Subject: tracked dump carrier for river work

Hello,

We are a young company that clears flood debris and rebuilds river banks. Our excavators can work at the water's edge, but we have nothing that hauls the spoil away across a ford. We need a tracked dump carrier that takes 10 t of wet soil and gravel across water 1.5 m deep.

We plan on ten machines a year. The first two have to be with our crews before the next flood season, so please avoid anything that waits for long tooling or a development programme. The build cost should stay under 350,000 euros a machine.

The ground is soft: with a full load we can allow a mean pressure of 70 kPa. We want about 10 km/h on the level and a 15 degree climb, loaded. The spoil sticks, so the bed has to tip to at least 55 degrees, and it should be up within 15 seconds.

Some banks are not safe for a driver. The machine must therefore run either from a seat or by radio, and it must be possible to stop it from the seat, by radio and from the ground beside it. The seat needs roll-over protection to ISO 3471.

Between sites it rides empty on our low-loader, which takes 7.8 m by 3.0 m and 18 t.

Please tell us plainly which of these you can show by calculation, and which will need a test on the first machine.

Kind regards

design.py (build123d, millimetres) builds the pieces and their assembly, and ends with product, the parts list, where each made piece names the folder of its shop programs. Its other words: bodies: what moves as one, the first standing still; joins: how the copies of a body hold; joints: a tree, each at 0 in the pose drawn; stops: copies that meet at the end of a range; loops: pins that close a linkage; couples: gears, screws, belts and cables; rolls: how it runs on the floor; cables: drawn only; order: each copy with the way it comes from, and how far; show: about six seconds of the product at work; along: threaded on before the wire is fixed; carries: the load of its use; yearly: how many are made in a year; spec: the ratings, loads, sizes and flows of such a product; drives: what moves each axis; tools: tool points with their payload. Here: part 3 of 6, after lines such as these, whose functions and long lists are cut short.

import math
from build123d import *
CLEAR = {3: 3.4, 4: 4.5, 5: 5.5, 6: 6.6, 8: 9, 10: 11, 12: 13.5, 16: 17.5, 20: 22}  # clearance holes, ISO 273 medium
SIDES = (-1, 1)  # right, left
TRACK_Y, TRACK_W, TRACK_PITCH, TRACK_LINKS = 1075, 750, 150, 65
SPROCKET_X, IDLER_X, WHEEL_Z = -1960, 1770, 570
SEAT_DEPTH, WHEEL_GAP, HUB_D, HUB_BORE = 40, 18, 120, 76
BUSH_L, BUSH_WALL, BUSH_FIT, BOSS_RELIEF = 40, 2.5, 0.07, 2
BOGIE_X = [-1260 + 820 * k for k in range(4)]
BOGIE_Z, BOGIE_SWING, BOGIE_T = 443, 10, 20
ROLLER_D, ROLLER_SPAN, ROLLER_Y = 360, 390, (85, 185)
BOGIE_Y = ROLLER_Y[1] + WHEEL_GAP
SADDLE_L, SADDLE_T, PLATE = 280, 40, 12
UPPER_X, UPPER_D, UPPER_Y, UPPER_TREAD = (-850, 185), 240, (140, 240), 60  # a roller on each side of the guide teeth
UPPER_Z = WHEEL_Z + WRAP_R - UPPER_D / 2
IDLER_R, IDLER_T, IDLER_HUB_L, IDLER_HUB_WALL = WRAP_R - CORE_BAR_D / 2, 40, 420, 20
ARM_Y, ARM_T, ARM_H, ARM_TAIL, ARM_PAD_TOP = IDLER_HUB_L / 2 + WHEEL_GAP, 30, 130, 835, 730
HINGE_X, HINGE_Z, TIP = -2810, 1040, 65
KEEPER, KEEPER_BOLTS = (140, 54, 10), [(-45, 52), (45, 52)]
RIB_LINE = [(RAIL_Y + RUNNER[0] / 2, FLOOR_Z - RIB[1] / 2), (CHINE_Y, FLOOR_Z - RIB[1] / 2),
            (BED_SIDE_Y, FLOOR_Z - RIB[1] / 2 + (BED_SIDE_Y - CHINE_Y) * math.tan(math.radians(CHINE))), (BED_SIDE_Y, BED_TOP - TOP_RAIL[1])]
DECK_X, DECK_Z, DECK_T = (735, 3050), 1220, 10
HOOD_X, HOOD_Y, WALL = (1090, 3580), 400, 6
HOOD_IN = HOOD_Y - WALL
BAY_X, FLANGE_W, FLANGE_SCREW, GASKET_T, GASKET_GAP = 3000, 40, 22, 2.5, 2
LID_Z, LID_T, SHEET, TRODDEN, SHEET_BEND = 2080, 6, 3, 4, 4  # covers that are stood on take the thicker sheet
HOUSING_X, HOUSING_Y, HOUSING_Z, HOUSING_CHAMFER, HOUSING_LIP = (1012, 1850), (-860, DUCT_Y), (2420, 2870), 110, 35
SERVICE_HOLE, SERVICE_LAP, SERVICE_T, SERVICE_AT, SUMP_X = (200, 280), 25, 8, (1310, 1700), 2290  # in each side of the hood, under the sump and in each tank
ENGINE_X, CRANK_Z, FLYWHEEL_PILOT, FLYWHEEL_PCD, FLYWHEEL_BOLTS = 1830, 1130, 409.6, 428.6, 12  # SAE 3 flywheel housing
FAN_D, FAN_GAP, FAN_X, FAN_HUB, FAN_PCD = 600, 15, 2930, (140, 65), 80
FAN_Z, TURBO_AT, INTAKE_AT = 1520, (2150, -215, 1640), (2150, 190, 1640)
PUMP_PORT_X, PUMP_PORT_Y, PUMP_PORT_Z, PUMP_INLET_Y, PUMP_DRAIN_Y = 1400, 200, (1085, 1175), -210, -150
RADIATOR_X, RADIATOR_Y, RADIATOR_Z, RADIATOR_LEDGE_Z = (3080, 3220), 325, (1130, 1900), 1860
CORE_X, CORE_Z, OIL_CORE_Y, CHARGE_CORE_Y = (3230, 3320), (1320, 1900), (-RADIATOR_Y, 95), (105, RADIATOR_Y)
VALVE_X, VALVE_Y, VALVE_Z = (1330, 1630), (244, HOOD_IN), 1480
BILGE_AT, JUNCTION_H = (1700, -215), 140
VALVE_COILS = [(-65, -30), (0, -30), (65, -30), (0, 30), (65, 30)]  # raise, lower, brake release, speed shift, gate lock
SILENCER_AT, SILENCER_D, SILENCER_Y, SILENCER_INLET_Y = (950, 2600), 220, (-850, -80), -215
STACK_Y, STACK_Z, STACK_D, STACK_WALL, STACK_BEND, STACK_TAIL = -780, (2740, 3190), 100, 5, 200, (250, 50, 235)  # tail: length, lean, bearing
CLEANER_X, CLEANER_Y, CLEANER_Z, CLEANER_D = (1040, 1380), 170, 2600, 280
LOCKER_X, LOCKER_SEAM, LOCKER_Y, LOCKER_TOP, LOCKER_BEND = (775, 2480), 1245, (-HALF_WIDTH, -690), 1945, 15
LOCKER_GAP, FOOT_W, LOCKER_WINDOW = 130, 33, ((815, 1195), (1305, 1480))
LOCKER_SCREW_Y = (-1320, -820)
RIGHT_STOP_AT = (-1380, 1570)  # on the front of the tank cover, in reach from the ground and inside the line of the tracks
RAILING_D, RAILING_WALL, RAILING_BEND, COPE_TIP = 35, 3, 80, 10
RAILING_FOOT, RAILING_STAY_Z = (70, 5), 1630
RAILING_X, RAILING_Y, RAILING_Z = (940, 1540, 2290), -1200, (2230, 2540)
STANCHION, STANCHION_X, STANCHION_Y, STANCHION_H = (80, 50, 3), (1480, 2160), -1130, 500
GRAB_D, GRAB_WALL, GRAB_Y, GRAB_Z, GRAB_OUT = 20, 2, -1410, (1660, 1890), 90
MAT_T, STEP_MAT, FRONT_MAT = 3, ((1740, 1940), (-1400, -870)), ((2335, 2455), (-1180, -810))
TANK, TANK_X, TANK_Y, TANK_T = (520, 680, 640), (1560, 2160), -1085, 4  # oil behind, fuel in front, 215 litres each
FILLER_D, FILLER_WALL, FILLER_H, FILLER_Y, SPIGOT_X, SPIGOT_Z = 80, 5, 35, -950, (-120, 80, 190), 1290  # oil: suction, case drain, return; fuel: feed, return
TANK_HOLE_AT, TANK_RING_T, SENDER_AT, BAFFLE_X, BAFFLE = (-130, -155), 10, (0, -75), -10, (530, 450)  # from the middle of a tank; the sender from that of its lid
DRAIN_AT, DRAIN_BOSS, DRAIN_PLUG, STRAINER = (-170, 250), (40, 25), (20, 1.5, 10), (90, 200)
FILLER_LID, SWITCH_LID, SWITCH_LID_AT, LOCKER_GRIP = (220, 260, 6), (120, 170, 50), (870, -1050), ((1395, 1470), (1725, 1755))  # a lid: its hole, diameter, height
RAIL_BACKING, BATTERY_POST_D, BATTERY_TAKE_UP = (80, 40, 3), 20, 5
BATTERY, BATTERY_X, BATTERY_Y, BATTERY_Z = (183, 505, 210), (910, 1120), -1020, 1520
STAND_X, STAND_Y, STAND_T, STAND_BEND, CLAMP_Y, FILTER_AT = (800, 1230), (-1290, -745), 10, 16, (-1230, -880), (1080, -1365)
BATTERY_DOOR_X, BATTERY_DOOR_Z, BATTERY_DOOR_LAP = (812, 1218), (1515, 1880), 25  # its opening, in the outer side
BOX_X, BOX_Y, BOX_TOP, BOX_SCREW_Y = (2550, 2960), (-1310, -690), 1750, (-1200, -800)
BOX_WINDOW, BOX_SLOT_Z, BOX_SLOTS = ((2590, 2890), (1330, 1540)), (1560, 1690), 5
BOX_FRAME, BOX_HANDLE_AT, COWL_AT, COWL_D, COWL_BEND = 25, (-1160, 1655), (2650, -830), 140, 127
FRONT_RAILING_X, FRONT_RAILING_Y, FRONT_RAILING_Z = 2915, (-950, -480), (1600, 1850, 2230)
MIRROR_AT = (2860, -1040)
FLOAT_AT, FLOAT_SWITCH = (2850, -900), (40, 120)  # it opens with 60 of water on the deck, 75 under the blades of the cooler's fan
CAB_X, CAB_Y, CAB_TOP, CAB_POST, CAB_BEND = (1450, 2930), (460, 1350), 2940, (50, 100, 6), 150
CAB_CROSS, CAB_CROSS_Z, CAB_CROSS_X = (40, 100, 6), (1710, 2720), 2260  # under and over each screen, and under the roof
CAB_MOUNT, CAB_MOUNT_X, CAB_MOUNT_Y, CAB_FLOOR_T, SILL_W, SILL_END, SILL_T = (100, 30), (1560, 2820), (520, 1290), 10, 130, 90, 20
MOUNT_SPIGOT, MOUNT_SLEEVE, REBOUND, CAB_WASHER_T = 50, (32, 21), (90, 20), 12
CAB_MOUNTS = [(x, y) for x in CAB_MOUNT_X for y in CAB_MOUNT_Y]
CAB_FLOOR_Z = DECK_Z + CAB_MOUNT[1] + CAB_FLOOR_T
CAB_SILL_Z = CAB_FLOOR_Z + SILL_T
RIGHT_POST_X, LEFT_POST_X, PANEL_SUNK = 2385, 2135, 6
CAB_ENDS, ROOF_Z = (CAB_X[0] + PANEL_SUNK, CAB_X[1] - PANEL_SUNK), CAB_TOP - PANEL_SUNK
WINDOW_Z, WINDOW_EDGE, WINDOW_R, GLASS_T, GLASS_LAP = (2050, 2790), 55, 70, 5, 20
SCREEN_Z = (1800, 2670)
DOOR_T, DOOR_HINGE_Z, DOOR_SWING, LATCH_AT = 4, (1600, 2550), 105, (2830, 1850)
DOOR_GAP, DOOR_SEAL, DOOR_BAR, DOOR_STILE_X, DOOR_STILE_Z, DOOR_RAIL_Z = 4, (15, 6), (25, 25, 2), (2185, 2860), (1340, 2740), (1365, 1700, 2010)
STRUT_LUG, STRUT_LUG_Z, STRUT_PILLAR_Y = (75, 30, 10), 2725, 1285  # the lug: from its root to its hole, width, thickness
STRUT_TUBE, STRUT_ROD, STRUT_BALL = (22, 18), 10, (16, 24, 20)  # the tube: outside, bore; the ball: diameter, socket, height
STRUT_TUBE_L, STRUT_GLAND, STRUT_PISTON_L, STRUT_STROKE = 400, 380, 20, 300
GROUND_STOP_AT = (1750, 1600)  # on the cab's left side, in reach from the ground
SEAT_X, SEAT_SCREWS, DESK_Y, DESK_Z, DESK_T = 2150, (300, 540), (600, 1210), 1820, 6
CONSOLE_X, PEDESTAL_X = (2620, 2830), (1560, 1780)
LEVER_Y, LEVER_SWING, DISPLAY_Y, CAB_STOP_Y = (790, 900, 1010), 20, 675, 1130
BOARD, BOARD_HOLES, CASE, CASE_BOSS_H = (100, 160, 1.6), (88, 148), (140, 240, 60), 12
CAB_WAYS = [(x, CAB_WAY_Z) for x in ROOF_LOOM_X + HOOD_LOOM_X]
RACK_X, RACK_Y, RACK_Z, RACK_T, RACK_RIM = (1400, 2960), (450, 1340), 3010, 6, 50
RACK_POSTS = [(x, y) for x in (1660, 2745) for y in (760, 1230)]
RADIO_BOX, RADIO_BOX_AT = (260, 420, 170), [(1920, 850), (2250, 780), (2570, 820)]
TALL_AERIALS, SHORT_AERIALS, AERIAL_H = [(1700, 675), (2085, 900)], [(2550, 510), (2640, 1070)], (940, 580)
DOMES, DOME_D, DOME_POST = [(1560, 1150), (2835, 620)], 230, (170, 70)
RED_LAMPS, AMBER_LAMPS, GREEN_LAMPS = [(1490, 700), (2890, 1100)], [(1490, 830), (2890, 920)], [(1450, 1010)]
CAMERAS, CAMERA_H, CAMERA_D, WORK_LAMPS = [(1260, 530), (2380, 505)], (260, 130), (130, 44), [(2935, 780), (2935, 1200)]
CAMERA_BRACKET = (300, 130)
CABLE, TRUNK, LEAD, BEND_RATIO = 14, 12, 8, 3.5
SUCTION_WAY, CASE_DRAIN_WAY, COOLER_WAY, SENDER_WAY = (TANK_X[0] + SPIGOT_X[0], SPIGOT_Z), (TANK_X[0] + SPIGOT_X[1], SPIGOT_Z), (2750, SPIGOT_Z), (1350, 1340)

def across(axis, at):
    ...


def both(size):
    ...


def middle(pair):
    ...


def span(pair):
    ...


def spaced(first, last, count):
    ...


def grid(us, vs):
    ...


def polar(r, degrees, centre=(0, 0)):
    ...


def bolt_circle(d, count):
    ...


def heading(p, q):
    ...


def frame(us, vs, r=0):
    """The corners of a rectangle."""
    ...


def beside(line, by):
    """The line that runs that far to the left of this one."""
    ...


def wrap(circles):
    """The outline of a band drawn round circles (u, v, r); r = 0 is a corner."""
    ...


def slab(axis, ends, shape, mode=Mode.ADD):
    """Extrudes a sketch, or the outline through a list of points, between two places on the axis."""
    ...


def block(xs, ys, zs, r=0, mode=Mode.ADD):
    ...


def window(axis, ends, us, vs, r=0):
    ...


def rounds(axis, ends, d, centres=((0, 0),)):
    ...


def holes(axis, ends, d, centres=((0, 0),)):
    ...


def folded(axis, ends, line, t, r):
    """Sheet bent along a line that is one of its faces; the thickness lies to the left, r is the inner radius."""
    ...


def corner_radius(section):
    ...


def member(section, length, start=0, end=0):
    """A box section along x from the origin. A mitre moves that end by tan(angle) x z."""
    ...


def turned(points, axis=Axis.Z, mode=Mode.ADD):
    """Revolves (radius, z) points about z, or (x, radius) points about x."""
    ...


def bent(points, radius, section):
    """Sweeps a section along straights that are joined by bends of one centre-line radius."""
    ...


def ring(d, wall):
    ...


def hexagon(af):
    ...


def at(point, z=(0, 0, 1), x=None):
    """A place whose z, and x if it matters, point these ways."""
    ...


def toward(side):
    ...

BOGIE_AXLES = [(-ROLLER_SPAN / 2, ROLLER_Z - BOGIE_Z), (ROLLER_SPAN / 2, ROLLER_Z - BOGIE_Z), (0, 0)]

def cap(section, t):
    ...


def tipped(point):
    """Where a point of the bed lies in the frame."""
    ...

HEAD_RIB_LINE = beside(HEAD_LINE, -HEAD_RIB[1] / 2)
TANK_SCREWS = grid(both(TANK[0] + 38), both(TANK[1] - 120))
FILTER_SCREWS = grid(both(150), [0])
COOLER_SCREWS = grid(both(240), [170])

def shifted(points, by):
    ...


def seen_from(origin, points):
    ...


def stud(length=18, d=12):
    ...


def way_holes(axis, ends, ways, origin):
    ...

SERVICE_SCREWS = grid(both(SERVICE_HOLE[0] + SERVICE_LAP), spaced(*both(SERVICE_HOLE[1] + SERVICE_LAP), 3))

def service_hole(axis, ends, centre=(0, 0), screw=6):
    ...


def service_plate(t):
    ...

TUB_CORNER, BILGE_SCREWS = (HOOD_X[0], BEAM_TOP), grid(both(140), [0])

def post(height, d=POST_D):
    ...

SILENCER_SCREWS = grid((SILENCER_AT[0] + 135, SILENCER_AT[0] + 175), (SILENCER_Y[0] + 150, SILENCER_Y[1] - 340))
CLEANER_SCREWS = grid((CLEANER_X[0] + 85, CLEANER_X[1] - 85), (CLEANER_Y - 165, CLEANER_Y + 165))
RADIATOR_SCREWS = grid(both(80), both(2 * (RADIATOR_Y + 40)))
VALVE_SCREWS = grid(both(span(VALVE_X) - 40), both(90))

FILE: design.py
def make_pump_stack():
    """Two travel pumps on SAE C faces, then the hoist and charge gear pumps on an SAE B face."""
    with BuildPart() as pumps:
        rounds("x", (-16, 0), 460)
        rounds("x", (0, 10), FLYWHEEL_PILOT - 0.1)
        holes("x", (-16, 0), CLEAR[10], bolt_circle(FLYWHEEL_PCD, FLYWHEEL_BOLTS))
        rounds("x", (-690, -16), 127)
        for x in (-40, -290):
            slab("x", (x - 230, x), frame(both(250), both(260), 40))
            block((x - 180, x - 50), both(150), (120, 190), 10)  # servo with two solenoids
        slab("x", (-690, -540), frame(both(140), both(170), 40))
        port = PUMP_PORT_X - ENGINE_X
        block((port, port + 80), both(2 * PUMP_PORT_Y + 70), (PUMP_PORT_Z[0] - 35 - CRANK_Z, PUMP_PORT_Z[1] + 35 - CRANK_Z), 10)
        block([CASE_DRAIN_WAY[0] - ENGINE_X + x for x in both(50)], (PUMP_DRAIN_Y, -70), (100, SPIGOT_Z - CRANK_Z + 25), 5)
        inlet, high = SUCTION_WAY[0] - ENGINE_X, SPIGOT_Z - CRANK_Z  # the manifold feeds both gear pumps
        slab("y", (PUMP_INLET_Y, PUMP_INLET_Y + 80), wrap([(inlet, high, 38), (-600, high, 38)]))
        slab("x", (-635, -565), wrap([(PUMP_INLET_Y + 40, high, 35), (-30, 40, 35)]))
    return pumps.part


def make_radiator():
    """The cooling pack: oil cooler and charge-air cooler stand side by side ahead of the radiator, and all are piped to the cowl's side. It hangs by two ears that lie on z = 0."""
    with BuildPart() as radiator:
        xs, low, high = both(span(RADIATOR_X)), RADIATOR_Z[0] - RADIATOR_LEDGE_Z, RADIATOR_Z[1] - RADIATOR_LEDGE_Z
        block(xs, both(2 * RADIATOR_Y), (low, high), 6)
        block(both(120), both(2 * (HOOD_IN - 8)), (0, 8))
        extrude(across("x", xs[0]) * Pos(0, FAN_Z - RADIATOR_LEDGE_Z) * ring(FAN_D + 2 * FAN_GAP + 12, 6), amount=BAY_X + 8 - RADIATOR_X[0])
        back, face = (x - middle(RADIATOR_X) for x in CORE_X)
        for ys in (OIL_CORE_Y, CHARGE_CORE_Y):
            foot = CORE_Z[0] - RADIATOR_LEDGE_Z
            block((back, face), ys, (foot, high), 6)
            for z in (foot, high - 60):
                block((xs[1], back), (ys[0] + 20, ys[1] - 20), (z, z + 60))
            for z in spaced(foot + 90, high - 90, 9):
                window("x", (face - 6, face), (ys[0] + 20, ys[1] - 20), (z - 12, z + 12))
        rounds("z", (high, high + 25), 60)
        holes("z", (0, 8), CLEAR[10], RADIATOR_SCREWS)
    return radiator.part


RADIATOR_LEDGE_Y = (RADIATOR_Y + 8, HOOD_IN)


def make_radiator_ledge():
    with BuildPart() as ledge:
        block(both(span(RADIATOR_X)), (RADIATOR_LEDGE_Y[0] - HOOD_IN, 0), (-PLATE, 0))
        holes("z", (-PLATE, 0), 10, [(x, y - HOOD_IN) for x, y in RADIATOR_SCREWS if y > 0])
    return ledge.part


def make_valve_ledge():
    with BuildPart() as ledge:
        block(both(span(VALVE_X)), both(span(VALVE_Y)), (-PLATE, 0))
        holes("z", (-PLATE, 0), 10, VALVE_SCREWS)
    return ledge.part


def make_valve_block():
    with BuildPart() as valve:
        block(both(span(VALVE_X)), both(130), (0, 8), 6)
        block(both(210), both(130), (8, 180), 6)
        rounds("z", (180, 260), 45, VALVE_COILS)
        rounds("z", (180, 320), 64, [(-65, 30)])  # return filter
        rounds("y", (-100, -65), 32, [(0, 95)])  # relief cartridge of the lowering line, which guards the bed's prop
        holes("z", (0, 8), CLEAR[10], VALVE_SCREWS)
    return valve.part


def make_junction_box():
    with BuildPart() as box:
        block(both(span(VALVE_X)), both(130), (0, 8), 6)
        block(both(210), both(130), (8, JUNCTION_H), 6)
        holes("z", (0, 8), CLEAR[10], VALVE_SCREWS)
    return box.part


def make_bilge_pump():
    with BuildPart() as pump:
        block(both(170), both(90), (0, 6), 20)
        turned([(0, 6), (45, 6), (45, 60), (38, 70), (38, 150, 15), (0, 150)])
        holes("z", (0, 6), CLEAR[8], BILGE_SCREWS)
    return pump.part


STACK_FLANGE, STACK_FLANGE_T, STACK_SCREWS = (110, 200), 8, grid([0], both(156))


def make_silencer():
    """From its axis, under the stack."""
    with BuildPart() as silencer:
        top, foot = STACK_Z[0] - SILENCER_AT[1], HOUSING_Z[0] - SILENCER_AT[1]
        rounds("y", [y - STACK_Y for y in SILENCER_Y], SILENCER_D)
        rounds("z", (0, top - 12), STACK_D)
        block(both(STACK_FLANGE[0]), both(STACK_FLANGE[1]), (top - 12, top), 30)
        holes("z", (top - 12, top), 10, STACK_SCREWS)
        holes("z", (top - 60, top), STACK_D - 2 * STACK_WALL)
        rounds("x", (0, 150), 100, [(SILENCER_INLET_Y - STACK_Y, 0)])
        screws = seen_from((SILENCER_AT[0], STACK_Y), SILENCER_SCREWS)
        for _, y in screws[:2]:
            slab("y", (y - 25, y + 25), [(-40, foot), (200, foot), (200, foot + 6), (90, foot + 6), (70, -60), (-40, -60)])
        holes("z", (foot, foot + 6), CLEAR[8], screws)
    return silencer.part


def make_stack_flange():
    with BuildPart() as plate:
        block(both(STACK_FLANGE[0]), both(STACK_FLANGE[1]), (0, STACK_FLANGE_T), 30)
        holes("z", (0, STACK_FLANGE_T), STACK_D - 2 * STACK_WALL)
        holes("z", (0, STACK_FLANGE_T), CLEAR[10], STACK_SCREWS)
    return plate.part


STACK_RISE = span(STACK_Z) - STACK_FLANGE_T
STACK_PATH = [(0, 0, 0), (0, 0, STACK_RISE), (*polar(polar(STACK_TAIL[0], STACK_TAIL[1])[1], STACK_TAIL[2]), STACK_RISE + polar(STACK_TAIL[0], STACK_TAIL[1])[0])]


def make_exhaust_stack():
    with BuildPart() as stack:
        bent(STACK_PATH, STACK_BEND, ring(STACK_D, STACK_WALL))
    return stack.part


def make_air_cleaner():
    with BuildPart() as cleaner:
        xs, foot = both(span(CLEANER_X)), HOUSING_Z[0] - CLEANER_Z
        turned([(xs[0], 0), (xs[0], CLEANER_D / 2, 20), (xs[1] - 30, CLEANER_D / 2, 20), (xs[1] - 30, 55), (xs[1], 55), (xs[1], 0)], Axis.X)
        screws = seen_from((middle(CLEANER_X), CLEANER_Y), CLEANER_SCREWS)
        for x, _ in screws[::2]:
            slab("x", (x - 20, x + 20), [(-185, foot), (185, foot), (185, foot + 6), (110, foot + 6), (90, -90), (-90, -90), (-110, foot + 6), (-185, foot + 6)])
        holes("z", (foot, foot + 6), CLEAR[8], screws)
    return cleaner.part


# Tanks, batteries, cooler and their covers

def make_tank_base():
    with BuildPart() as base:
        block(both(TANK[0] + 70), both(TANK[1] + 20), (0, WALL), 10)
        holes("z", (0, WALL), CLEAR[10], TANK_SCREWS)
        holes("z", (0, WALL), DRAIN_PLUG[0] - 2, [DRAIN_AT])
    return base.part


def make_drain_boss():
    """It hangs through the deck, from the tank's lowest point."""
    with BuildPart() as boss:
        rounds("z", (-DRAIN_BOSS[1], 0), DRAIN_BOSS[0])
        holes("z", (-DRAIN_BOSS[1], 0), DRAIN_PLUG[0])
    return boss.part


def tank_wall():
    x, y = TANK[0] / 2, TANK[1] / 2
    folded("z", (0, TANK[2]), [(x, TANK_T - y), (x, y), (-x, y)], TANK_T, 6)


def make_tank_outer_wall():
    with BuildPart() as wall:
        tank_wall()
    return wall.part


def spigot_wall(xs):
    tank_wall()
    holes("y", (0, TANK[1]), SPIGOT_FLANGE - 20, grid(xs, [SPIGOT_Z - DECK_Z - WALL]))


def make_oil_tank_wall():
    with BuildPart() as wall:
        spigot_wall(SPIGOT_X)
    return wall.part


def make_tank_inner_wall():
    with BuildPart() as wall:
        spigot_wall(SPIGOT_X[:2])
    return wall.part


def make_tank_baffle():
    """What returns must pass round its far end to reach the outlet."""
    with BuildPart() as baffle:
        slab("x", both(TANK_T), frame((-BAFFLE[0], 0), (0, BAFFLE[1])))
    return baffle.part


def make_tank_top():
    with BuildPart() as top:
        block(both(TANK[0]), both(TANK[1]), (0, TANK_T), 10)
        holes("z", (0, TANK_T), FILLER_D - 2 * FILLER_WALL, [(0, FILLER_Y - TANK_Y)])
        slab("z", (0, TANK_T), shifted(frame(*map(both, SERVICE_HOLE), 20), TANK_HOLE_AT), Mode.SUBTRACT)
    return top.part


def make_tank_ring():
    with BuildPart() as rim:
        service_plate(TANK_RING_T)
        service_hole("z", (0, TANK_RING_T))
    return rim.part


def make_tank_lid():
    """It comes off for cleaning, and for the strainer."""
    with BuildPart() as lid:
        service_plate(SERVICE_T)
        holes("z", (0, SERVICE_T), CLEAR[6], SERVICE_SCREWS)
        holes("z", (0, SERVICE_T), 10, [SENDER_AT])
    return lid.part


def make_level_sender():
    with BuildPart() as sender:
        slab("z", (0, 10), hexagon(32))
        rounds("z", (10, 28), 30)
        stud(SERVICE_T, 10)
        stud(TANK[2] - 40, 8)
    return sender.part


def make_filler_neck():
    with BuildPart() as neck:
        slab("z", (0, FILLER_H), ring(FILLER_D, FILLER_WALL))
    return neck.part


def make_filler_cap():
    """Its rubber plug expands in the neck."""
    with BuildPart() as plug:
        turned([(0, -30), (FILLER_D / 2 - 7, -30), (FILLER_D / 2 - 4, -24), (FILLER_D / 2 - 4, 0), (48, 0), (48, 28, 8), (0, 28)])
    return plug.part


SPIGOT_L, SPIGOT_FLANGE, SPIGOT_FLANGE_T, BEAD, FUEL_NECK = 50, 70, 10, 0.8, 20
SUCTION_TAIL, RETURN_TAIL, FUEL_TAIL = (51, 44, 40), (25, 19, 40), (8, 5, 22)  # the hose's bore, the tail's bore and its length


def tail_line(tail):
    """(radius, z) from the tip of a hose tail over its bead to its root."""
    r = tail[0] / 2
    return [(r - 0.5, SPIGOT_L), (r + BEAD, SPIGOT_L - 4), (r + BEAD, SPIGOT_L - 5), (r, SPIGOT_L - 8), (r, SPIGOT_L - tail[2])]


def spigot(tail, *neck):
    turned([(SPIGOT_FLANGE / 2, SPIGOT_FLANGE_T), (SPIGOT_FLANGE / 2, 0), (tail[1] / 2, 0), (tail[1] / 2, SPIGOT_L), *tail_line(tail), *neck])


def make_suction_spigot():
    with BuildPart() as tail:
        spigot(SUCTION_TAIL)
    return tail.part


def make_return_spigot():
    with BuildPart() as tail:
        spigot(RETURN_TAIL)
    return tail.part


def make_fuel_spigot():
    with BuildPart() as tail:
        spigot(FUEL_TAIL, (FUEL_NECK / 2, SPIGOT_L - FUEL_TAIL[2]), (FUEL_NECK / 2, SPIGOT_FLANGE_T))
    return tail.part


def make_hose_end(d, tail):
    """The end of a hose on its tail, with the clip behind the bead."""
    with BuildPart() as end:
        root = SPIGOT_L - tail[2]
        slab("z", (root, SPIGOT_L), ring(d, (d - tail[0]) / 2))
        slab("z", (root + 3, SPIGOT_L - 9), ring(d + 2, 1))
        block(both(20), (-d / 2 - 9, -d / 2), (root + 3, SPIGOT_L - 9))
    return end.part


def make_suction_strainer():
    """Its neck is a press fit in the spigot. The gauze is drawn solid"""
    with BuildPart() as strainer:
        r, neck, back = STRAINER[0] / 2, (SUCTION_TAIL[1] + BUSH_FIT) / 2, -TANK_T - STRAINER[1]
        turned([(0, back), (r, back, 5), (r, -TANK_T), (neck, -TANK_T), (neck, 19), (neck - 1, 20), (neck - 2, 20), (neck - 2, back + 10), (0, back + 10)])
    return strainer.part


BATTERY_SCREWS = grid([middle(BATTERY_X)], (CLAMP_Y[0] + 30, CLAMP_Y[1] - 30))
ISOLATOR_SCREWS, KNOB_X = grid(both(250), [0]), -80
BATTERY_TOP = BATTERY_Z + BATTERY[2]


def bridge(axis, ends, width, height, t, r=8):
    """An upturned U whose top lies on z = 0."""
    folded(axis, ends, [(width / 2, -height), (width / 2, 0), (-width / 2, 0), (-width / 2, -height)], t, r)

def make_battery_stand():
    with BuildPart() as stand:
        bridge("y", both(span(STAND_Y)), span(STAND_X), BATTERY_Z - DECK_Z, STAND_T, STAND_BEND)
    return stand.part


def make_battery_post():
    """It stops short of the clamp, which so bears on the lowest batteries of their size too."""
    with BuildPart() as stub:
        post(BATTERY[2] - BATTERY_TAKE_UP, BATTERY_POST_D)
    return stub.part


TERMINAL_X, TERMINAL_Y, TERMINAL_H = 50, 210, 25


def make_battery():
    with BuildPart() as battery:
        block(both(BATTERY[0]), both(BATTERY[1]), (0, BATTERY[2]), 8)
        rounds("z", (BATTERY[2], BATTERY[2] + TERMINAL_H), 19, grid(both(2 * TERMINAL_X), [TERMINAL_Y]))
    return battery.part


def make_battery_clamp():
    with BuildPart() as clamp:
        block(both(340), both(span(CLAMP_Y)), (0, WALL), 15)
        holes("z", (0, WALL), CLEAR[10], seen_from((middle(BATTERY_X), middle(CLAMP_Y)), BATTERY_SCREWS))
        holes("z", (0, WALL), 6, ISOLATOR_SCREWS)
    return clamp.part


def make_isolator_box():
    with BuildPart() as box:
        block(both(275), both(60), (0, 6), 10)
        block(both(220), both(170), (0, 90), 12)
        rounds("z", (90, 115), 50, [(KNOB_X, 0)])
        holes("z", (0, 6), CLEAR[6], ISOLATOR_SCREWS)
    return box.part


def make_fuel_filter():
    with BuildPart() as canister:
        block(both(180), both(60), (0, 6), 12)
        turned([(0, 6), (58, 6), (58, 200), (48, 205), (48, 250, 10), (0, 250)])
        holes("z", (0, 6), CLEAR[10], FILTER_SCREWS)
    return canister.part


def make_oil_cooler():
    """Core with its fan; the core's face lies on y = 0."""
    with BuildPart() as cooler:
        block(both(320), (0, 70), (6, 460), 4)
        block(both(300), (0, 195), (0, 6))
        rounds("y", (70, 140), 290, [(0, 280)])
        holes("z", (0, 6), CLEAR[10], COOLER_SCREWS)
    return cooler.part


def make_float_switch():
    """Its float rises in a guard that is open to the water."""
    with BuildPart() as switch:
        slab("z", (0, 10), hexagon(36))
        rounds("z", (10, FLOAT_SWITCH[1]), FLOAT_SWITCH[0])
        stud(DECK_T, 10)
    return switch.part


def cover_line(ys, top):
    """A cover's section from its inner hem over the top to the deck, from the outer lower corner."""
    return [(span(ys), LOCKER_GAP), (span(ys), top - DECK_Z), (0, top - DECK_Z), (0, 0)]


def cover_end(ys, top, screw_y, t=TRODDEN):
    """An end plate with a foot folded outward."""
    wide, high = (TRODDEN, span(ys) - TRODDEN), top - DECK_Z - TRODDEN
    folded("y", wide, [(-t, high), (-t, 0), (FOOT_W, 0)], t, t)
    slab("x", both(100), frame(wide, (-50, high), LOCKER_BEND), Mode.INTERSECT)
    holes("z", (0, t), CLEAR[10], [(18, y - ys[0]) for y in screw_y])


LOCKER_ROOF = (LOCKER_TOP - DECK_Z - TRODDEN, LOCKER_TOP - DECK_Z)
DOOR_STRIP_Z = (BATTERY_DOOR_Z[0] - BATTERY_DOOR_LAP / 2, BATTERY_DOOR_Z[1] + BATTERY_DOOR_LAP / 2)
DOOR_STRIP_SCREWS = spaced(*both(span(BATTERY_DOOR_X) - 30), 3)
BATTERY_DOOR_SCREWS = grid([middle(BATTERY_DOOR_X) + x for x in DOOR_STRIP_SCREWS], DOOR_STRIP_Z)


def make_locker_rear_shell():
    with BuildPart() as shell:
        folded("x", (0, LOCKER_SEAM - 2 - LOCKER_X[0]), cover_line(LOCKER_Y, LOCKER_TOP), TRODDEN, LOCKER_BEND)
        window("y", (0, TRODDEN), [x - LOCKER_X[0] for x in LOCKER_WINDOW[0]], [z - DECK_Z for z in LOCKER_WINDOW[1]], 15)
        window("y", (0, TRODDEN), [x - LOCKER_X[0] for x in BATTERY_DOOR_X], [z - DECK_Z for z in BATTERY_DOOR_Z], 4)  # the batteries slide out here, with the bed up or down
        holes("y", (0, TRODDEN), CLEAR[6], seen_from((LOCKER_X[0], DECK_Z), BATTERY_DOOR_SCREWS))
        holes("z", LOCKER_ROOF, SWITCH_LID[0], seen_from((LOCKER_X[0], LOCKER_Y[0]), [SWITCH_LID_AT]))  # a hand reaches the isolator
    return shell.part


def make_locker_front_shell():
    with BuildPart() as shell:
        folded("x", (0, LOCKER_X[1] - LOCKER_SEAM), cover_line(LOCKER_Y, LOCKER_TOP), TRODDEN, LOCKER_BEND)
        holes("z", LOCKER_ROOF, FILLER_LID[0], [(x - LOCKER_SEAM, FILLER_Y - LOCKER_Y[0]) for x in TANK_X])
        window("y", (0, TRODDEN), [x - LOCKER_SEAM for x in LOCKER_GRIP[0]], [z - DECK_Z for z in LOCKER_GRIP[1]], 10)
    return shell.part


def make_locker_lid(hole, d, high):
    with BuildPart() as lid:
        r = hole / 2
        turned([(0, high), (d / 2, high, 4), (d / 2, 0), (r, 0), (r, -TRODDEN), (r + 2, -TRODDEN), (r - 1, -10), (r - 4, -10), (r - 4, high - 4), (0, high - 4)])
    return lid.part


BACKING_X = [(LOCKER_X[0] + WALL, LOCKER_SEAM - 20), (LOCKER_SEAM + 20, LOCKER_X[1] - TRODDEN)]


def make_short_rail_backing():
    """Under the handrail's feet, it takes their 600 N m to the end plate by torsion, at 35 MPa."""
    with BuildPart() as tube:
        member(RAIL_BACKING, span(BACKING_X[0]))
    return tube.part


def make_long_rail_backing():
    with BuildPart() as tube:
        member(RAIL_BACKING, span(BACKING_X[1]))
    return tube.part


def make_locker_strap():
    """It backs the seam between the two shells."""
    with BuildPart() as strap:
        line = beside(cover_line(LOCKER_Y, LOCKER_TOP), TRODDEN)
        folded("x", both(40), [(line[0][0], LOCKER_GAP + 20), *line[1:3], (line[3][0], 20)], SHEET, LOCKER_BEND - SHEET)
    return strap.part


def make_locker_front_end():
    with BuildPart() as end:
        cover_end(LOCKER_Y, LOCKER_TOP, LOCKER_SCREW_Y)
        holes("x", (-TRODDEN, 0), 22.4, seen_from((LOCKER_Y[0], DECK_Z), [RIGHT_STOP_AT]))
    return end.part


def make_locker_rear_end():
    """It is the thicker, as it faces what falls from the bed."""
    with BuildPart() as end:
        cover_end(LOCKER_Y, LOCKER_TOP, LOCKER_SCREW_Y, WALL)
    return end.part


def make_door_strip():
    with BuildPart() as strip:
        slab("y", (0, WALL), frame(both(span(BATTERY_DOOR_X)), both(BATTERY_DOOR_LAP)))
        holes("y", (0, WALL), 6, grid(DOOR_STRIP_SCREWS, [0]))
    return strip.part


def make_battery_door():
    with BuildPart() as door:
        slab("y", (-SHEET, 0), frame(both(span(BATTERY_DOOR_X) + 2 * BATTERY_DOOR_LAP), both(span(BATTERY_DOOR_Z) + 2 * BATTERY_DOOR_LAP), 6))
        holes("y", (-SHEET, 0), CLEAR[6], seen_from((middle(BATTERY_DOOR_X), middle(BATTERY_DOOR_Z)), BATTERY_DOOR_SCREWS))
    return door.part


RAILING_H = RAILING_Z[1] - LOCKER_TOP - RAILING_FOOT[1]
RAILING_PATH = [(0, 0, 0), (0, 0, RAILING_H), (RAILING_X[2] - RAILING_X[0], 0, RAILING_H), (RAILING_X[2] - RAILING_X[0], 0, 0)]
FRONT_RAILING_BASE = BOX_TOP + RAILING_FOOT[1]
FRONT_RAILING_H = FRONT_RAILING_Z[2] - FRONT_RAILING_BASE
FRONT_RAILING_PATH = [(0, 0, 0), (0, 0, FRONT_RAILING_H), (0, span(FRONT_RAILING_Y), FRONT_RAILING_H), (0, span(FRONT_RAILING_Y), FRONT_RAILING_Z[0] - FRONT_RAILING_BASE)]
GRAB_PATH = [(0, 0, 0), (GRAB_OUT, 0, 0), (GRAB_OUT, 0, span(GRAB_Z)), (0, 0, span(GRAB_Z))]
GRAB_BEND = 40


def make_handrail_foot():
    with BuildPart() as foot:
        rounds("z", (0, RAILING_FOOT[1]), RAILING_FOOT[0])
    return foot.part


def make_handrail():
    with BuildPart() as rail:
        bent(RAILING_PATH, RAILING_BEND, ring(RAILING_D, RAILING_WALL))
    return rail.part


def make_front_handrail():
    with BuildPart() as rail:
        bent(FRONT_RAILING_PATH, RAILING_BEND, ring(RAILING_D, RAILING_WALL))
    return rail.part


def make_grab_handle():
    with BuildPart() as handle:
        bent(GRAB_PATH, GRAB_BEND, ring(GRAB_D, GRAB_WALL))
    return handle.part


def rung(length, coped=(True, True)):
    """A tube along x from the origin. A coped end fits round a tube that stands there along z."""
    slab("x", (COPE_TIP * coped[0], length - COPE_TIP * coped[1]), ring(RAILING_D, RAILING_WALL))
    holes("z", both(2 * RAILING_D), RAILING_D, [(x, 0) for x, cut in zip((0, length), coped) if cut])


def make_handrail_post():
    with BuildPart() as tube:
        rung(RAILING_H, (False, True))
    return tube.part


def make_short_knee_rail():
    with BuildPart() as tube:
        rung(RAILING_X[1] - RAILING_X[0])
    return tube.part


def make_long_knee_rail():
    with BuildPart() as tube:
        rung(RAILING_X[2] - RAILING_X[1])
    return tube.part


def make_front_knee_rail():
    with BuildPart() as tube:
        rung(span(FRONT_RAILING_Y))
    return tube.part


RAILING_STAY_L = FRONT_RAILING_Y[1] - BOX_Y[1] - RAILING_FOOT[1]


def make_handrail_stay():
    """It ties the front handrail's inner leg to the cooler box"""
    with BuildPart() as tube:
        rung(RAILING_STAY_L, (False, True))
    return tube.part


def make_stanchion():
    with BuildPart() as tube:
        member(STANCHION, STANCHION_H)
    return tube.part


def make_stanchion_cap():
    with BuildPart() as plate:
        cap(STANCHION, SHEET)
    return plate.part


def mat(xs, ys):
    block(both(span(xs)), both(span(ys)), (0, MAT_T), 15)


def make_step_mat():
    with BuildPart() as sheet:
        mat(*STEP_MAT)
    return sheet.part


def make_front_mat():
    with BuildPart() as sheet:
        mat(*FRONT_MAT)
    return sheet.part


BOX_MAT = ((BOX_X[0] + 30, MIRROR_AT[0] - 35), (BOX_Y[0] + 35, COWL_AT[1] - COWL_D / 2 - 15))


def make_box_mat():
    with BuildPart() as sheet:
        mat(*BOX_MAT)
    return sheet.part


def make_cooler_box_shell():
    with BuildPart() as shell:
        xs = [x - BOX_X[0] for x in BOX_WINDOW[0]]
        folded("x", (0, span(BOX_X)), cover_line(BOX_Y, BOX_TOP), TRODDEN, LOCKER_BEND)
        window("y", (0, TRODDEN), xs, [z - DECK_Z for z in BOX_WINDOW[1]], 8)
        pitch = (span(xs) + 12) / BOX_SLOTS
        for k in range(BOX_SLOTS):
            window("y", (0, TRODDEN), (xs[0] + k * pitch, xs[0] + (k + 1) * pitch - 12), [z - DECK_Z for z in BOX_SLOT_Z], 6)
        holes("z", (BOX_TOP - DECK_Z - TRODDEN, BOX_TOP - DECK_Z), CLEAR[12], seen_from((BOX_X[0], BOX_Y[0]), [MIRROR_AT]))
        holes("z", (BOX_TOP - DECK_Z - TRODDEN, BOX_TOP - DECK_Z), COWL_D - 10, seen_from((BOX_X[0], BOX_Y[0]), [COWL_AT]))
    return shell.part


def make_cooler_frame():
    with BuildPart() as surround:
        wide, high = span(BOX_WINDOW[0]), BOX_SLOT_Z[1] - BOX_WINDOW[1][0]
        slab("y", (-WALL, 0), frame(both(wide + 2 * BOX_FRAME), (-BOX_FRAME, high + BOX_FRAME), 10))
        window("y", (-WALL, 0), both(wide), (0, high), 6)
    return surround.part


def make_vent_cowl():
    with BuildPart() as cowl:
        revolve(ring(COWL_D, TRODDEN), axis=Axis((-COWL_BEND, 0, 0), (0, -1, 0)), revolution_arc=90)
    return cowl.part


def make_cooler_box_end():
    """The same plate serves at both ends."""
    with BuildPart() as end:
        cover_end(BOX_Y, BOX_TOP, BOX_SCREW_Y)
    return end.part


def make_mirror():
    with BuildPart() as mirror_head:
        rounds("z", (0, 12), 50)
        rounds("z", (12, 330), 22)
        slab("x", (-45, -8), frame((-230, 20), (140, 490), 35))
        stud()
    return mirror_head.part


# Cab. Its frame is to protect the seat in a roll-over: at 16.3 t ISO 3471 asks 126 kN sideways, but the two end frames yield at 125 and still need thicker walls.

CAB_L, CAB_W, CAB_H = span(CAB_X), span(CAB_Y), CAB_TOP - CAB_SILL_Z
POST, POST_W, DOOR_Y = *CAB_POST[:2], CAB_Y[1] + DOOR_GAP
CAB_INSIDE = CAB_W - 2 * POST_W
CAB_MIDDLE = (middle(CAB_X), middle(CAB_Y))
SILL_SCREWS = grid(spaced(-CAB_L / 2 + 150, CAB_L / 2 - 150, 3), both(CAB_W - 2 * SILL_W + 40))
SEAT_HOLES, SEAT_FOOT_T = grid(both(SEAT_SCREWS[0]), both(SEAT_SCREWS[1])), 10
HOOP_PATH = [(POST / 2, 0, 0), (POST / 2, 0, CAB_H - POST / 2), (CAB_L - POST / 2, 0, CAB_H - POST / 2), (CAB_L - POST / 2, 0, 0)]
ROOF_EAVES = CAB_TOP - CAB_BEND - POST / 2 - 20
ROOF_BEND = CAB_BEND + POST / 2 - PANEL_SUNK - SHEET


def make_cab_floor():
    with BuildPart() as floor:
        zs = (-CAB_FLOOR_T, 0)
        block(both(CAB_L), both(CAB_W), zs, 6)
        holes("z", zs, 10, SILL_SCREWS)
        holes("z", zs, MOUNT_SPIGOT + 0.5, seen_from(CAB_MIDDLE, CAB_MOUNTS))
        holes("z", zs, 10, shifted(SEAT_HOLES, (SEAT_X - CAB_MIDDLE[0], 0)))
    return floor.part


def make_cab_sill():
    with BuildPart() as sill:
        zs = (-SILL_T, 0)
        block(both(CAB_L), both(CAB_W), zs)
        window("z", zs, both(CAB_L - 2 * SILL_END), both(CAB_W - 2 * SILL_W), 15)
        holes("z", zs, CLEAR[10], SILL_SCREWS)
        holes("z", zs, MOUNT_SPIGOT + 1, seen_from(CAB_MIDDLE, CAB_MOUNTS))
    return sill.part


MOUNT_H = CAB_SILL_Z - DECK_Z + REBOUND[1]


def make_cab_mount():
    """The bolt is tightened on its steel sleeve, so the washer holds the cab even if the rubber fails."""
    with BuildPart() as mount:
        r, h, (sleeve, bore), top = CAB_MOUNT[0] / 2, CAB_MOUNT[1], MOUNT_SLEEVE, CAB_SILL_Z - DECK_Z
        turned([(bore / 2, 0), (r, 0), (r, 4), (r - 5, h / 2), (r, h - 4), (r, h), (MOUNT_SPIGOT / 2, h), (MOUNT_SPIGOT / 2, top - 3), (sleeve / 2, top), (sleeve / 2, MOUNT_H), (bore / 2, MOUNT_H)])
    return mount.part


def make_rebound_ring():
    with BuildPart() as rubber:
        rounds("z", (0, REBOUND[1]), REBOUND[0])
        holes("z", (0, REBOUND[1]), MOUNT_SLEEVE[0])
    return rubber.part


def make_cab_washer():
    with BuildPart() as washer:
        rounds("z", (0, CAB_WASHER_T), REBOUND[0])
        holes("z", (0, CAB_WASHER_T), CLEAR[20])
    return washer.part


def make_cab_hoop():
    with BuildPart() as hoop:
        with BuildSketch() as section:
            RectangleRounded(POST, POST_W, corner_radius(CAB_POST))
            RectangleRounded(POST - 2 * CAB_POST[2], POST_W - 2 * CAB_POST[2], corner_radius(CAB_POST) - CAB_POST[2], mode=Mode.SUBTRACT)
        bent(HOOP_PATH, CAB_BEND, section.sketch)
    return hoop.part


def make_cab_post():
    with BuildPart() as tube:
        member(CAB_POST, CAB_H - POST)
    return tube.part


def make_cab_cross_tube():
    with BuildPart() as tube:
        member(CAB_CROSS, CAB_INSIDE)
    return tube.part


def make_cab_roof():
    with BuildPart() as roof:
        x, low = span(CAB_ENDS) / 2, ROOF_EAVES - ROOF_Z
        folded("y", both(CAB_INSIDE), [(x, low), (x, 0), (-x, 0), (-x, low)], SHEET, ROOF_BEND)
    return roof.part


END_WINDOW = (both(CAB_INSIDE - 2 * 35), SCREEN_Z)


def make_cab_end():
    with BuildPart() as panel:
        slab("x", both(SHEET), frame(both(CAB_INSIDE), (0, ROOF_EAVES - CAB_SILL_Z)))
        window("x", both(SHEET), END_WINDOW[0], [z - CAB_SILL_Z for z in SCREEN_Z], WINDOW_R)
    return panel.part


RIGHT_REAR_BAY, RIGHT_FRONT_BAY = (CAB_X[0] + POST, RIGHT_POST_X - POST / 2), (RIGHT_POST_X + POST / 2, CAB_X[1] - POST)
LEFT_REAR_BAY, DOOR_X = (CAB_X[0] + POST, LEFT_POST_X - POST / 2), (LEFT_POST_X, CAB_X[1] - POST / 2)
DOOR_Z = (CAB_FLOOR_Z, CAB_TOP - POST / 2)


def side_window(bay):
    return both(span(bay) - 2 * WINDOW_EDGE)


def cab_side(bay, rear):
    """A side panel between two posts; one upper corner follows the hoop."""
    x, high, r = span(bay) / 2, CAB_H - POST, CAB_BEND - POST / 2
    slab("y", both(SHEET), [(-x, 0), (x, 0), (x, high, 0 if rear else r), (-x, high, r if rear else 0)])
    window("y", both(SHEET), side_window(bay), [z - CAB_SILL_Z for z in WINDOW_Z], WINDOW_R)


def make_cab_right_rear():
    with BuildPart() as panel:
        cab_side(RIGHT_REAR_BAY, True)
        way_holes("y", both(SHEET), {TRUNK: CAB_WAYS}, (middle(RIGHT_REAR_BAY), CAB_SILL_Z))
    return panel.part


def make_cab_right_front():
    with BuildPart() as panel:
        cab_side(RIGHT_FRONT_BAY, False)
    return panel.part


def make_cab_left_rear():
    with BuildPart() as panel:
        cab_side(LEFT_REAR_BAY, True)
        holes("y", both(SHEET), 22.4, seen_from((middle(LEFT_REAR_BAY), CAB_SILL_Z), [GROUND_STOP_AT]))
    return panel.part


def make_glass(us, zs):
    with BuildPart() as glass:
        block(both(span(us) + 2 * GLASS_LAP), both(span(zs) + 2 * GLASS_LAP), (0, GLASS_T), WINDOW_R + GLASS_LAP)
    return glass.part


DOOR_WINDOW = both(span(DOOR_X) - 2 * WINDOW_EDGE - POST)


def door_outline(inset=0):
    x, low, high = span(DOOR_X) / 2 - inset, inset, span(DOOR_Z) - inset
    return [(-x, low, 10), (x, low, 10), (x, high, CAB_BEND - inset), (-x, high, 10)]


def make_cab_door():
    with BuildPart() as door:
        slab("y", (0, DOOR_T), door_outline())
        window("y", (0, DOOR_T), DOOR_WINDOW, [z - DOOR_Z[0] for z in WINDOW_Z], WINDOW_R)
        holes("y", (0, DOOR_T), 22.4, seen_from((middle(DOOR_X), DOOR_Z[0]), [LATCH_AT]))
    return door.part


def make_door_seal():
    """The shut door squeezes it by a third."""
    with BuildPart() as seal:
        slab("y", (-DOOR_SEAL[1], 0), door_outline(2))
        slab("y", (-DOOR_SEAL[1], 0), door_outline(2 + DOOR_SEAL[0]), Mode.SUBTRACT)
    return seal.part


def make_door_stile():
    with BuildPart() as stile:
        member(DOOR_BAR, span(DOOR_STILE_Z))
    return stile.part


def make_door_rail():
    with BuildPart() as rail:
        member(DOOR_BAR, span(DOOR_STILE_X) - DOOR_BAR[0])
    return rail.part


DOOR_AXIS = (LEFT_POST_X - 13, DOOR_Y + 14)


def make_hinge_pin_half():
    """The lug stops the open door if its gas strut is off."""
    with BuildPart() as half:
        rounds("z", (-50, 0), 20)
        rounds("z", (0, 35), 10)
        block((-7, 7), (CAB_Y[1] - DOOR_AXIS[1], 0), (-50, 0))
        block((-4, 4), (0, 22), (-30, 0))
    return half.part


def make_hinge_socket_half():
    with BuildPart() as half:
        rounds("z", (0, 50), 20)
        block((0, 50), (DOOR_Y + DOOR_T - DOOR_AXIS[1], -4), (0, 50))
        holes("z", (0, 38), 10.15)
    return half.part


STRUT_FOOT, STRUT_EYE = (CAB_X[1] - POST - STRUT_LUG[0], STRUT_PILLAR_Y), (DOOR_STILE_X[0] + DOOR_BAR[0] / 2 + STRUT_LUG[0], DOOR_Y - STRUT_LUG[1] / 2)
STRUT_Z, STRUT_SHUT = STRUT_LUG_Z + STRUT_BALL[2], math.dist(STRUT_FOOT, STRUT_EYE)
STRUT_OPENING = math.dist(STRUT_FOOT, polar(math.dist(DOOR_AXIS, STRUT_EYE), heading(DOOR_AXIS, STRUT_EYE) + DOOR_SWING, DOOR_AXIS)) - STRUT_SHUT
STRUT_WAY = (*polar(1, heading(STRUT_FOOT, STRUT_EYE)), 0)


def make_strut_lug():
    """One stands on the front pillar and one on the door's rear stile."""
    with BuildPart() as lug:
        reach, wide, t = STRUT_LUG
        slab("z", (-t, 0), [(-reach, -wide / 2), (wide / 2, -wide / 2, 10), (wide / 2, wide / 2, 10), (-reach, wide / 2)])
        holes("z", (-t, 0), 10)
    return lug.part


def make_strut_stud():
    with BuildPart() as ball:
        slab("z", (0, 5), hexagon(16))
        rounds("z", (5, STRUT_BALL[2]), 9)
        with Locations((0, 0, STRUT_BALL[2])):
            Sphere(STRUT_BALL[0] / 2)
        stud(STRUT_LUG[2], 10)
    return ball.part


def ball_socket():
    ball, socket, _ = STRUT_BALL
    rounds("z", (-6, socket / 2), socket)
    Sphere(ball / 2 + 0.05, mode=Mode.SUBTRACT)


def make_strut_tube():
    """The gas strut damps the door's swing, ends it and holds the door open. With the door shut it lies just past centre."""
    with BuildPart() as tube:
        outer, bore = STRUT_TUBE
        turned([(0, 0), (0, 7), (30, 7), (30, outer / 2, 2), (STRUT_TUBE_L, outer / 2, 2), (STRUT_TUBE_L, 0)], Axis.X)
        ball_socket()
        holes("x", (STRUT_GLAND - STRUT_STROKE - STRUT_PISTON_L, STRUT_GLAND), bore)
        holes("x", (STRUT_GLAND, STRUT_TUBE_L), STRUT_ROD + 0.1)
    return tube.part


def make_strut_rod():
    with BuildPart() as rod:
        piston = STRUT_GLAND - STRUT_OPENING - STRUT_SHUT
        rounds("x", (piston, 0), STRUT_ROD)
        rounds("x", (piston - STRUT_PISTON_L, piston), STRUT_TUBE[1] - 0.1)
        ball_socket()
    return rod.part


def make_latch_barrel():
    with BuildPart() as barrel:
        turned([(6.05, -DOOR_T - 20), (11, -DOOR_T - 20), (11, 0), (18, 0), (18, 8), (6.05, 8)])
    return barrel.part


TONGUE_Z, TONGUE_T, SPINDLE_SQUARE = -DOOR_T - DOOR_GAP - POST_W - 0.5, 6, 8


def make_latch_handle():
    with BuildPart() as handle:
        rounds("z", (TONGUE_Z, 30), 12)
        block(both(SPINDLE_SQUARE), both(SPINDLE_SQUARE), (TONGUE_Z - TONGUE_T + 0.5, TONGUE_Z))
        holes("z", (TONGUE_Z - TONGUE_T, TONGUE_Z + 12), 6)
        rounds("z", (8, 30), 26)
        block((-110, 0), both(20), (18, 30), 4)
    return handle.part


def make_latch_tongue():
    """It turns behind the front pillar; its tail is the inside handle."""
    with BuildPart() as tongue:
        block((-85, CAB_X[1] - POST + 20 - LATCH_AT[0]), both(36), (-TONGUE_T, 0), 12)
        window("z", (-TONGUE_T, 0), both(SPINDLE_SQUARE + 0.3), both(SPINDLE_SQUARE + 0.3))
    return tongue.part


def make_seat():
    with BuildPart() as seat:
        block(both(SEAT_SCREWS[0] + 60), both(SEAT_SCREWS[1] + 40), (0, SEAT_FOOT_T), 20)
        block(both(360), both(360), (SEAT_FOOT_T, 340), 20)
        slab("y", both(480), [(-230, 340), (270, 340, 30), (280, 470, 50), (-130, 450, 40), (-210, 1010, 40), (-310, 1000, 40)])
        slab("y", both(550), frame((-110, -40), (360, 440), 10))  # reel and buckle of the lap belt
        holes("z", (0, SEAT_FOOT_T), CLEAR[10], SEAT_HOLES)
    return seat.part


LEVER_SCREWS = grid(both(120), [0])
CASE_SCREWS = grid(both(CASE[0] + 30), both(140))
LID_SCREWS = grid(both(CASE[0] - 16), both(CASE[1] - 16))
BOARD_SCREWS = grid(both(BOARD_HOLES[0]), both(BOARD_HOLES[1]))
LEVER_PIVOT = 35


def make_console():
    with BuildPart() as console:
        bridge("x", both(span(CONSOLE_X)), span(DESK_Y), DESK_Z - CAB_FLOOR_Z, DESK_T)
        holes("z", (-DESK_T, 0), 6, [p for y in (*LEVER_Y, DISPLAY_Y) for p in shifted(LEVER_SCREWS, (0, y - middle(DESK_Y)))])
        holes("z", (-DESK_T, 0), 22.4, [(0, CAB_STOP_Y - middle(DESK_Y))])
    return console.part


def make_controller_pedestal():
    with BuildPart() as pedestal:
        bridge("x", both(span(PEDESTAL_X)), span(DESK_Y), DESK_Z - CAB_FLOOR_Z, DESK_T)
        holes("z", (-DESK_T, 0), 6, CASE_SCREWS)
    return pedestal.part


def make_lever_base():
    with BuildPart() as base:
        block(both(145), both(60), (0, 6), 10)
        block(both(90), both(60), (0, 80), 10)
        gate = [(u, v + LEVER_PIVOT) for u, v in (polar(6, -LEVER_SWING), polar(80, 90 - LEVER_SWING, polar(6, -LEVER_SWING)), polar(80, 90 + LEVER_SWING, polar(6, 180 + LEVER_SWING)), polar(6, 180 + LEVER_SWING))]
        slab("y", both(12.4), gate, Mode.SUBTRACT)
        holes("y", both(40.2), 30.1, [(0, LEVER_PIVOT)])
        holes("z", (0, 6), CLEAR[6], LEVER_SCREWS)
    return base.part


def make_lever():
    with BuildPart() as lever:
        rounds("y", both(40), 30)
        rounds("z", (0, 180), 12)
        turned([(0, 170), (13, 170), (19, 260, 10), (0, 260)])
    return lever.part


def make_display():
    with BuildPart() as display:
        block(both(145), both(60), (0, 6), 10)
        slab("y", both(110), [(-40, 6), (40, 6), (40, 170, 8), (10, 170, 8)])
        holes("z", (0, 6), CLEAR[6], LEVER_SCREWS)
    return display.part


CASE_GLANDS = [(x, 42) for x in (-42, -14, 14, 42)]
SOCKETS = {"Roof": (-44, -30, 12), "Supply": (-30, -66, 4), "Solenoids": (14, -66, 10), "Machine": (12, 66, 14), "Console": (-28, 68, 8)}  # Mini-Fit: pin 1 and poles; no two are alike
SOCKET_PITCH = (4.2, 5.5)


def make_controller_case():
    with BuildPart() as case:
        block(both(CASE[0]), both(CASE[1]), (0, CASE[2]), 8)
        block(both(CASE[0] + 54), both(170), (0, 6), 8)
        window("z", (4, CASE[2]), both(CASE[0] - 8), both(CASE[1] - 8), 4)
        rounds("z", (4, CASE[2]), 12, LID_SCREWS)
        rounds("z", (4, CASE_BOSS_H), 7, BOARD_SCREWS)
        rounds("y", (-CASE[1] / 2 - 18, -CASE[1] / 2 + 1), 24, CASE_GLANDS)
        holes("y", (-CASE[1] / 2 - 18, -CASE[1] / 2 + 4), TRUNK, CASE_GLANDS)
        rounds("y", (CASE[1] / 2 - 1, CASE[1] / 2 + 18), 24, CASE_GLANDS[1:2])
        holes("y", (CASE[1] / 2 - 4, CASE[1] / 2 + 18), TRUNK, CASE_GLANDS[1:2])
        holes("z", (CASE[2] - 14, CASE[2]), 4, LID_SCREWS)
        holes("z", (3, CASE_BOSS_H), 3, BOARD_SCREWS)
        holes("z", (0, 6), CLEAR[6], CASE_SCREWS)
    return case.part


def make_controller_lid():
    with BuildPart() as lid:
        block(both(CASE[0]), both(CASE[1]), (0, 4), 8)
        holes("z", (0, 4), CLEAR[4], LID_SCREWS)
    return lid.part


def make_controller_board():
    with BuildPart() as board:
        block(both(BOARD[0]), both(BOARD[1]), (0, BOARD[2]))
        holes("z", (0, BOARD[2]), 3.2, BOARD_SCREWS)
    return board.part


def make_cap_screw(d, length):
    with BuildPart() as screw:
        rounds("z", (0, d), {3: 5.5, 4: 7}[d])
        rounds("z", (-length, 0), d)
        slab("z", (0.45 * d, d), hexagon({3: 2.5, 4: 3}[d]), Mode.SUBTRACT)
    return screw.part


# Roof rack and radio gear

BOX_STUDS = grid([0], both(RADIO_BOX[1] - 120))
RACK_STUDS = TALL_AERIALS + SHORT_AERIALS + DOMES + RED_LAMPS + AMBER_LAMPS + GREEN_LAMPS + CAMERAS[1:] + [p for c in RADIO_BOX_AT for p in shifted(BOX_STUDS, c)]
RACK_MIDDLE = (middle(RACK_X), middle(RACK_Y))


def make_rack_post():
    with BuildPart() as stub:
        post(RACK_Z - RACK_T - ROOF_Z)
    return stub.part


def make_roof_rack():
    with BuildPart() as rack:
        bridge("x", both(span(RACK_X)), span(RACK_Y), RACK_RIM, RACK_T)
        holes("z", (-RACK_T, 0), CLEAR[10], seen_from(RACK_MIDDLE, RACK_POSTS))
        holes("z", (-RACK_T, 0), CLEAR[12], seen_from(RACK_MIDDLE, RACK_STUDS + WORK_LAMPS))
    return rack.part


def make_camera_bracket():
    with BuildPart() as bracket:
        long, wide = CAMERA_BRACKET
        block((-wide / 2, long - wide / 2), both(wide), (0, RACK_T), 15)
        holes("z", (0, RACK_T), CLEAR[12])
    return bracket.part


def make_radio_box():
    with BuildPart() as box:
        x, y, z = RADIO_BOX
        block(both(x), both(y), (0, z - 40), 12)
        block(both(x + 6), both(y + 6), (z - 40, z), 15)
        fillet(box.edges().group_by(Axis.Z)[-1], 10)
        rounds("y", (-y / 2 - 20, -y / 2), 28, grid((-70, 0, 70), [70]))
        rounds("z", (-20, 0), 12, BOX_STUDS)
    return box.part


def make_aerial(height):
    with BuildPart() as aerial:
        turned([(0, 0), (22, 0), (22, 40), (12, 50), (12, height - 250), (22, height - 245), (22, height, 10), (0, height)])
        stud(20)
    return aerial.part


def make_dome(height):
    with BuildPart() as dome:
        r = DOME_D / 2
        turned([(0, 0), (25, 0), (25, height), (r - 15, height + 15), (r, height + 35), (r - 5, height + 65, 25), (40, height + 85, 60), (0, height + 85)])
        stud(20)
    return dome.part


def make_status_lamp():
    with BuildPart() as lamp:
        turned([(0, 0), (42, 0), (42, 35), (38, 38), (36, 130, 22), (0, 130)])
        stud(20)
    return lamp.part


def make_camera(height, d):
    """It looks along x from the top of its stalk."""
    with BuildPart() as camera:
        rounds("z", (0, height), d)
        slab("x", (-50, 100), frame(both(90), (height, height + 80), 15))
        rounds("x", (100, 115), 55, [(0, height + 40)])
        stud(20)
    return camera.part


def make_work_lamp():
    with BuildPart() as lamp:
        rounds("z", (0, 30), 30)
        slab("x", (-15, 45), frame(both(110), (30, 130), 20))
        stud(20)
    return lamp.part


# Places

UP, DOWN, FORE, AFT, LEFT, RIGHT = (0, 0, 1), (0, 0, -1), (1, 0, 0), (-1, 0, 0), (0, 1, 0), (0, -1, 0)
BED = Pos(HINGE_X, 0, HINGE_Z) * Rot(0, -TIP, 0)


def on_bed(x, y, z):
    a, b = tipped((x, z))
    return (a, y, b)


def bed_way(x, y, z):
    a, b = polar(math.hypot(x, z), heading((0, 0), (x, z)) + TIP)
    return (a, y, b)


def lengthwise(x, y, z):
    """A member that runs to the left from here."""
    return at((x, y, z), UP, LEFT)


def outward(x, y, z, side):
    """A member that runs outward from y on that side."""
    return at((x, side * y, z), UP, toward(side))


def upright(x, y, z):
    """A member that stands here, its width along x."""
    return at((x, y, z), LEFT, UP)


def rib_place(x, side, k):
    (y, z), (u, v) = RIB_LINE[k], polar(1, heading(*RIB_LINE[k:k + 2]))
    return BED * at((x, side * y, z), (0, -side * v, u), (0, side * u, v))


def head_place(k, y, along=0):
    """On the k-th stretch of the headboard's ribs, x along it."""
    way = heading(*HEAD_RIB_LINE[k:k + 2])
    x, z = polar(along, way, HEAD_RIB_LINE[k])
    return BED * Pos(x, y, z) * Rot(0, -way, 0)


def pin_place(point, out, up):
    return at(point, out, Vector(up).cross(Vector(out)))


def keeper_bolts(places):
    return [place * Pos(x, y, KEEPER[2]) for place in places for x, y in KEEPER_BOLTS]


def standing(points, z, centre=(0, 0)):
    return [Pos(x, y, z) for x, y in shifted(points, centre)]


PIVOTS = [(x, side * TRACK_Y, BOGIE_Z) for side in SIDES for x in BOGIE_X]
BOGIE_SHAFTS = [(x + u, y, z + v) for x, y, z in PIVOTS for u, v in BOGIE_AXLES]
ROLLERS = [p for k, p in enumerate(BOGIE_SHAFTS) if k % 3 < 2]
IDLERS = [(IDLER_X, side * TRACK_Y, WHEEL_Z) for side in SIDES]
UPPERS = [(x, side * TRACK_Y + way * middle(UPPER_Y), UPPER_Z) for side, x in grid(SIDES, UPPER_X) for way in SIDES]
WHEELS = [(p, ROLLER_Y[1]) for p in ROLLERS] + [(p, IDLER_HUB_L / 2) for p in IDLERS] + [(p, span(UPPER_Y) / 2) for p in UPPERS]


def ends(point, half, facing=1):
    """The two places that far to the right and left of a point, z pointing away from it."""
    return [at((point[0], point[1] + side * half, point[2]), toward(side * facing)) for side in SIDES]


def wheel_ends(depth, facing=1):
    return [place for point, half in WHEELS for place in ends(point, half - depth, facing)]


SHAFT_ENDS = [place for p in BOGIE_SHAFTS for place in ends(p, BOGIE_Y + BOGIE_T)] + [place for p in IDLERS for place in ends(p, ARM_Y + ARM_T)]
SHAFT_ENDS += [ends(p, span(UPPER_Y) / 2 + WHEEL_GAP)[k % 2] for k, p in enumerate(UPPERS)]
ROLLER_HALVES = [place for p in ROLLERS for place in ends(p, 0)]
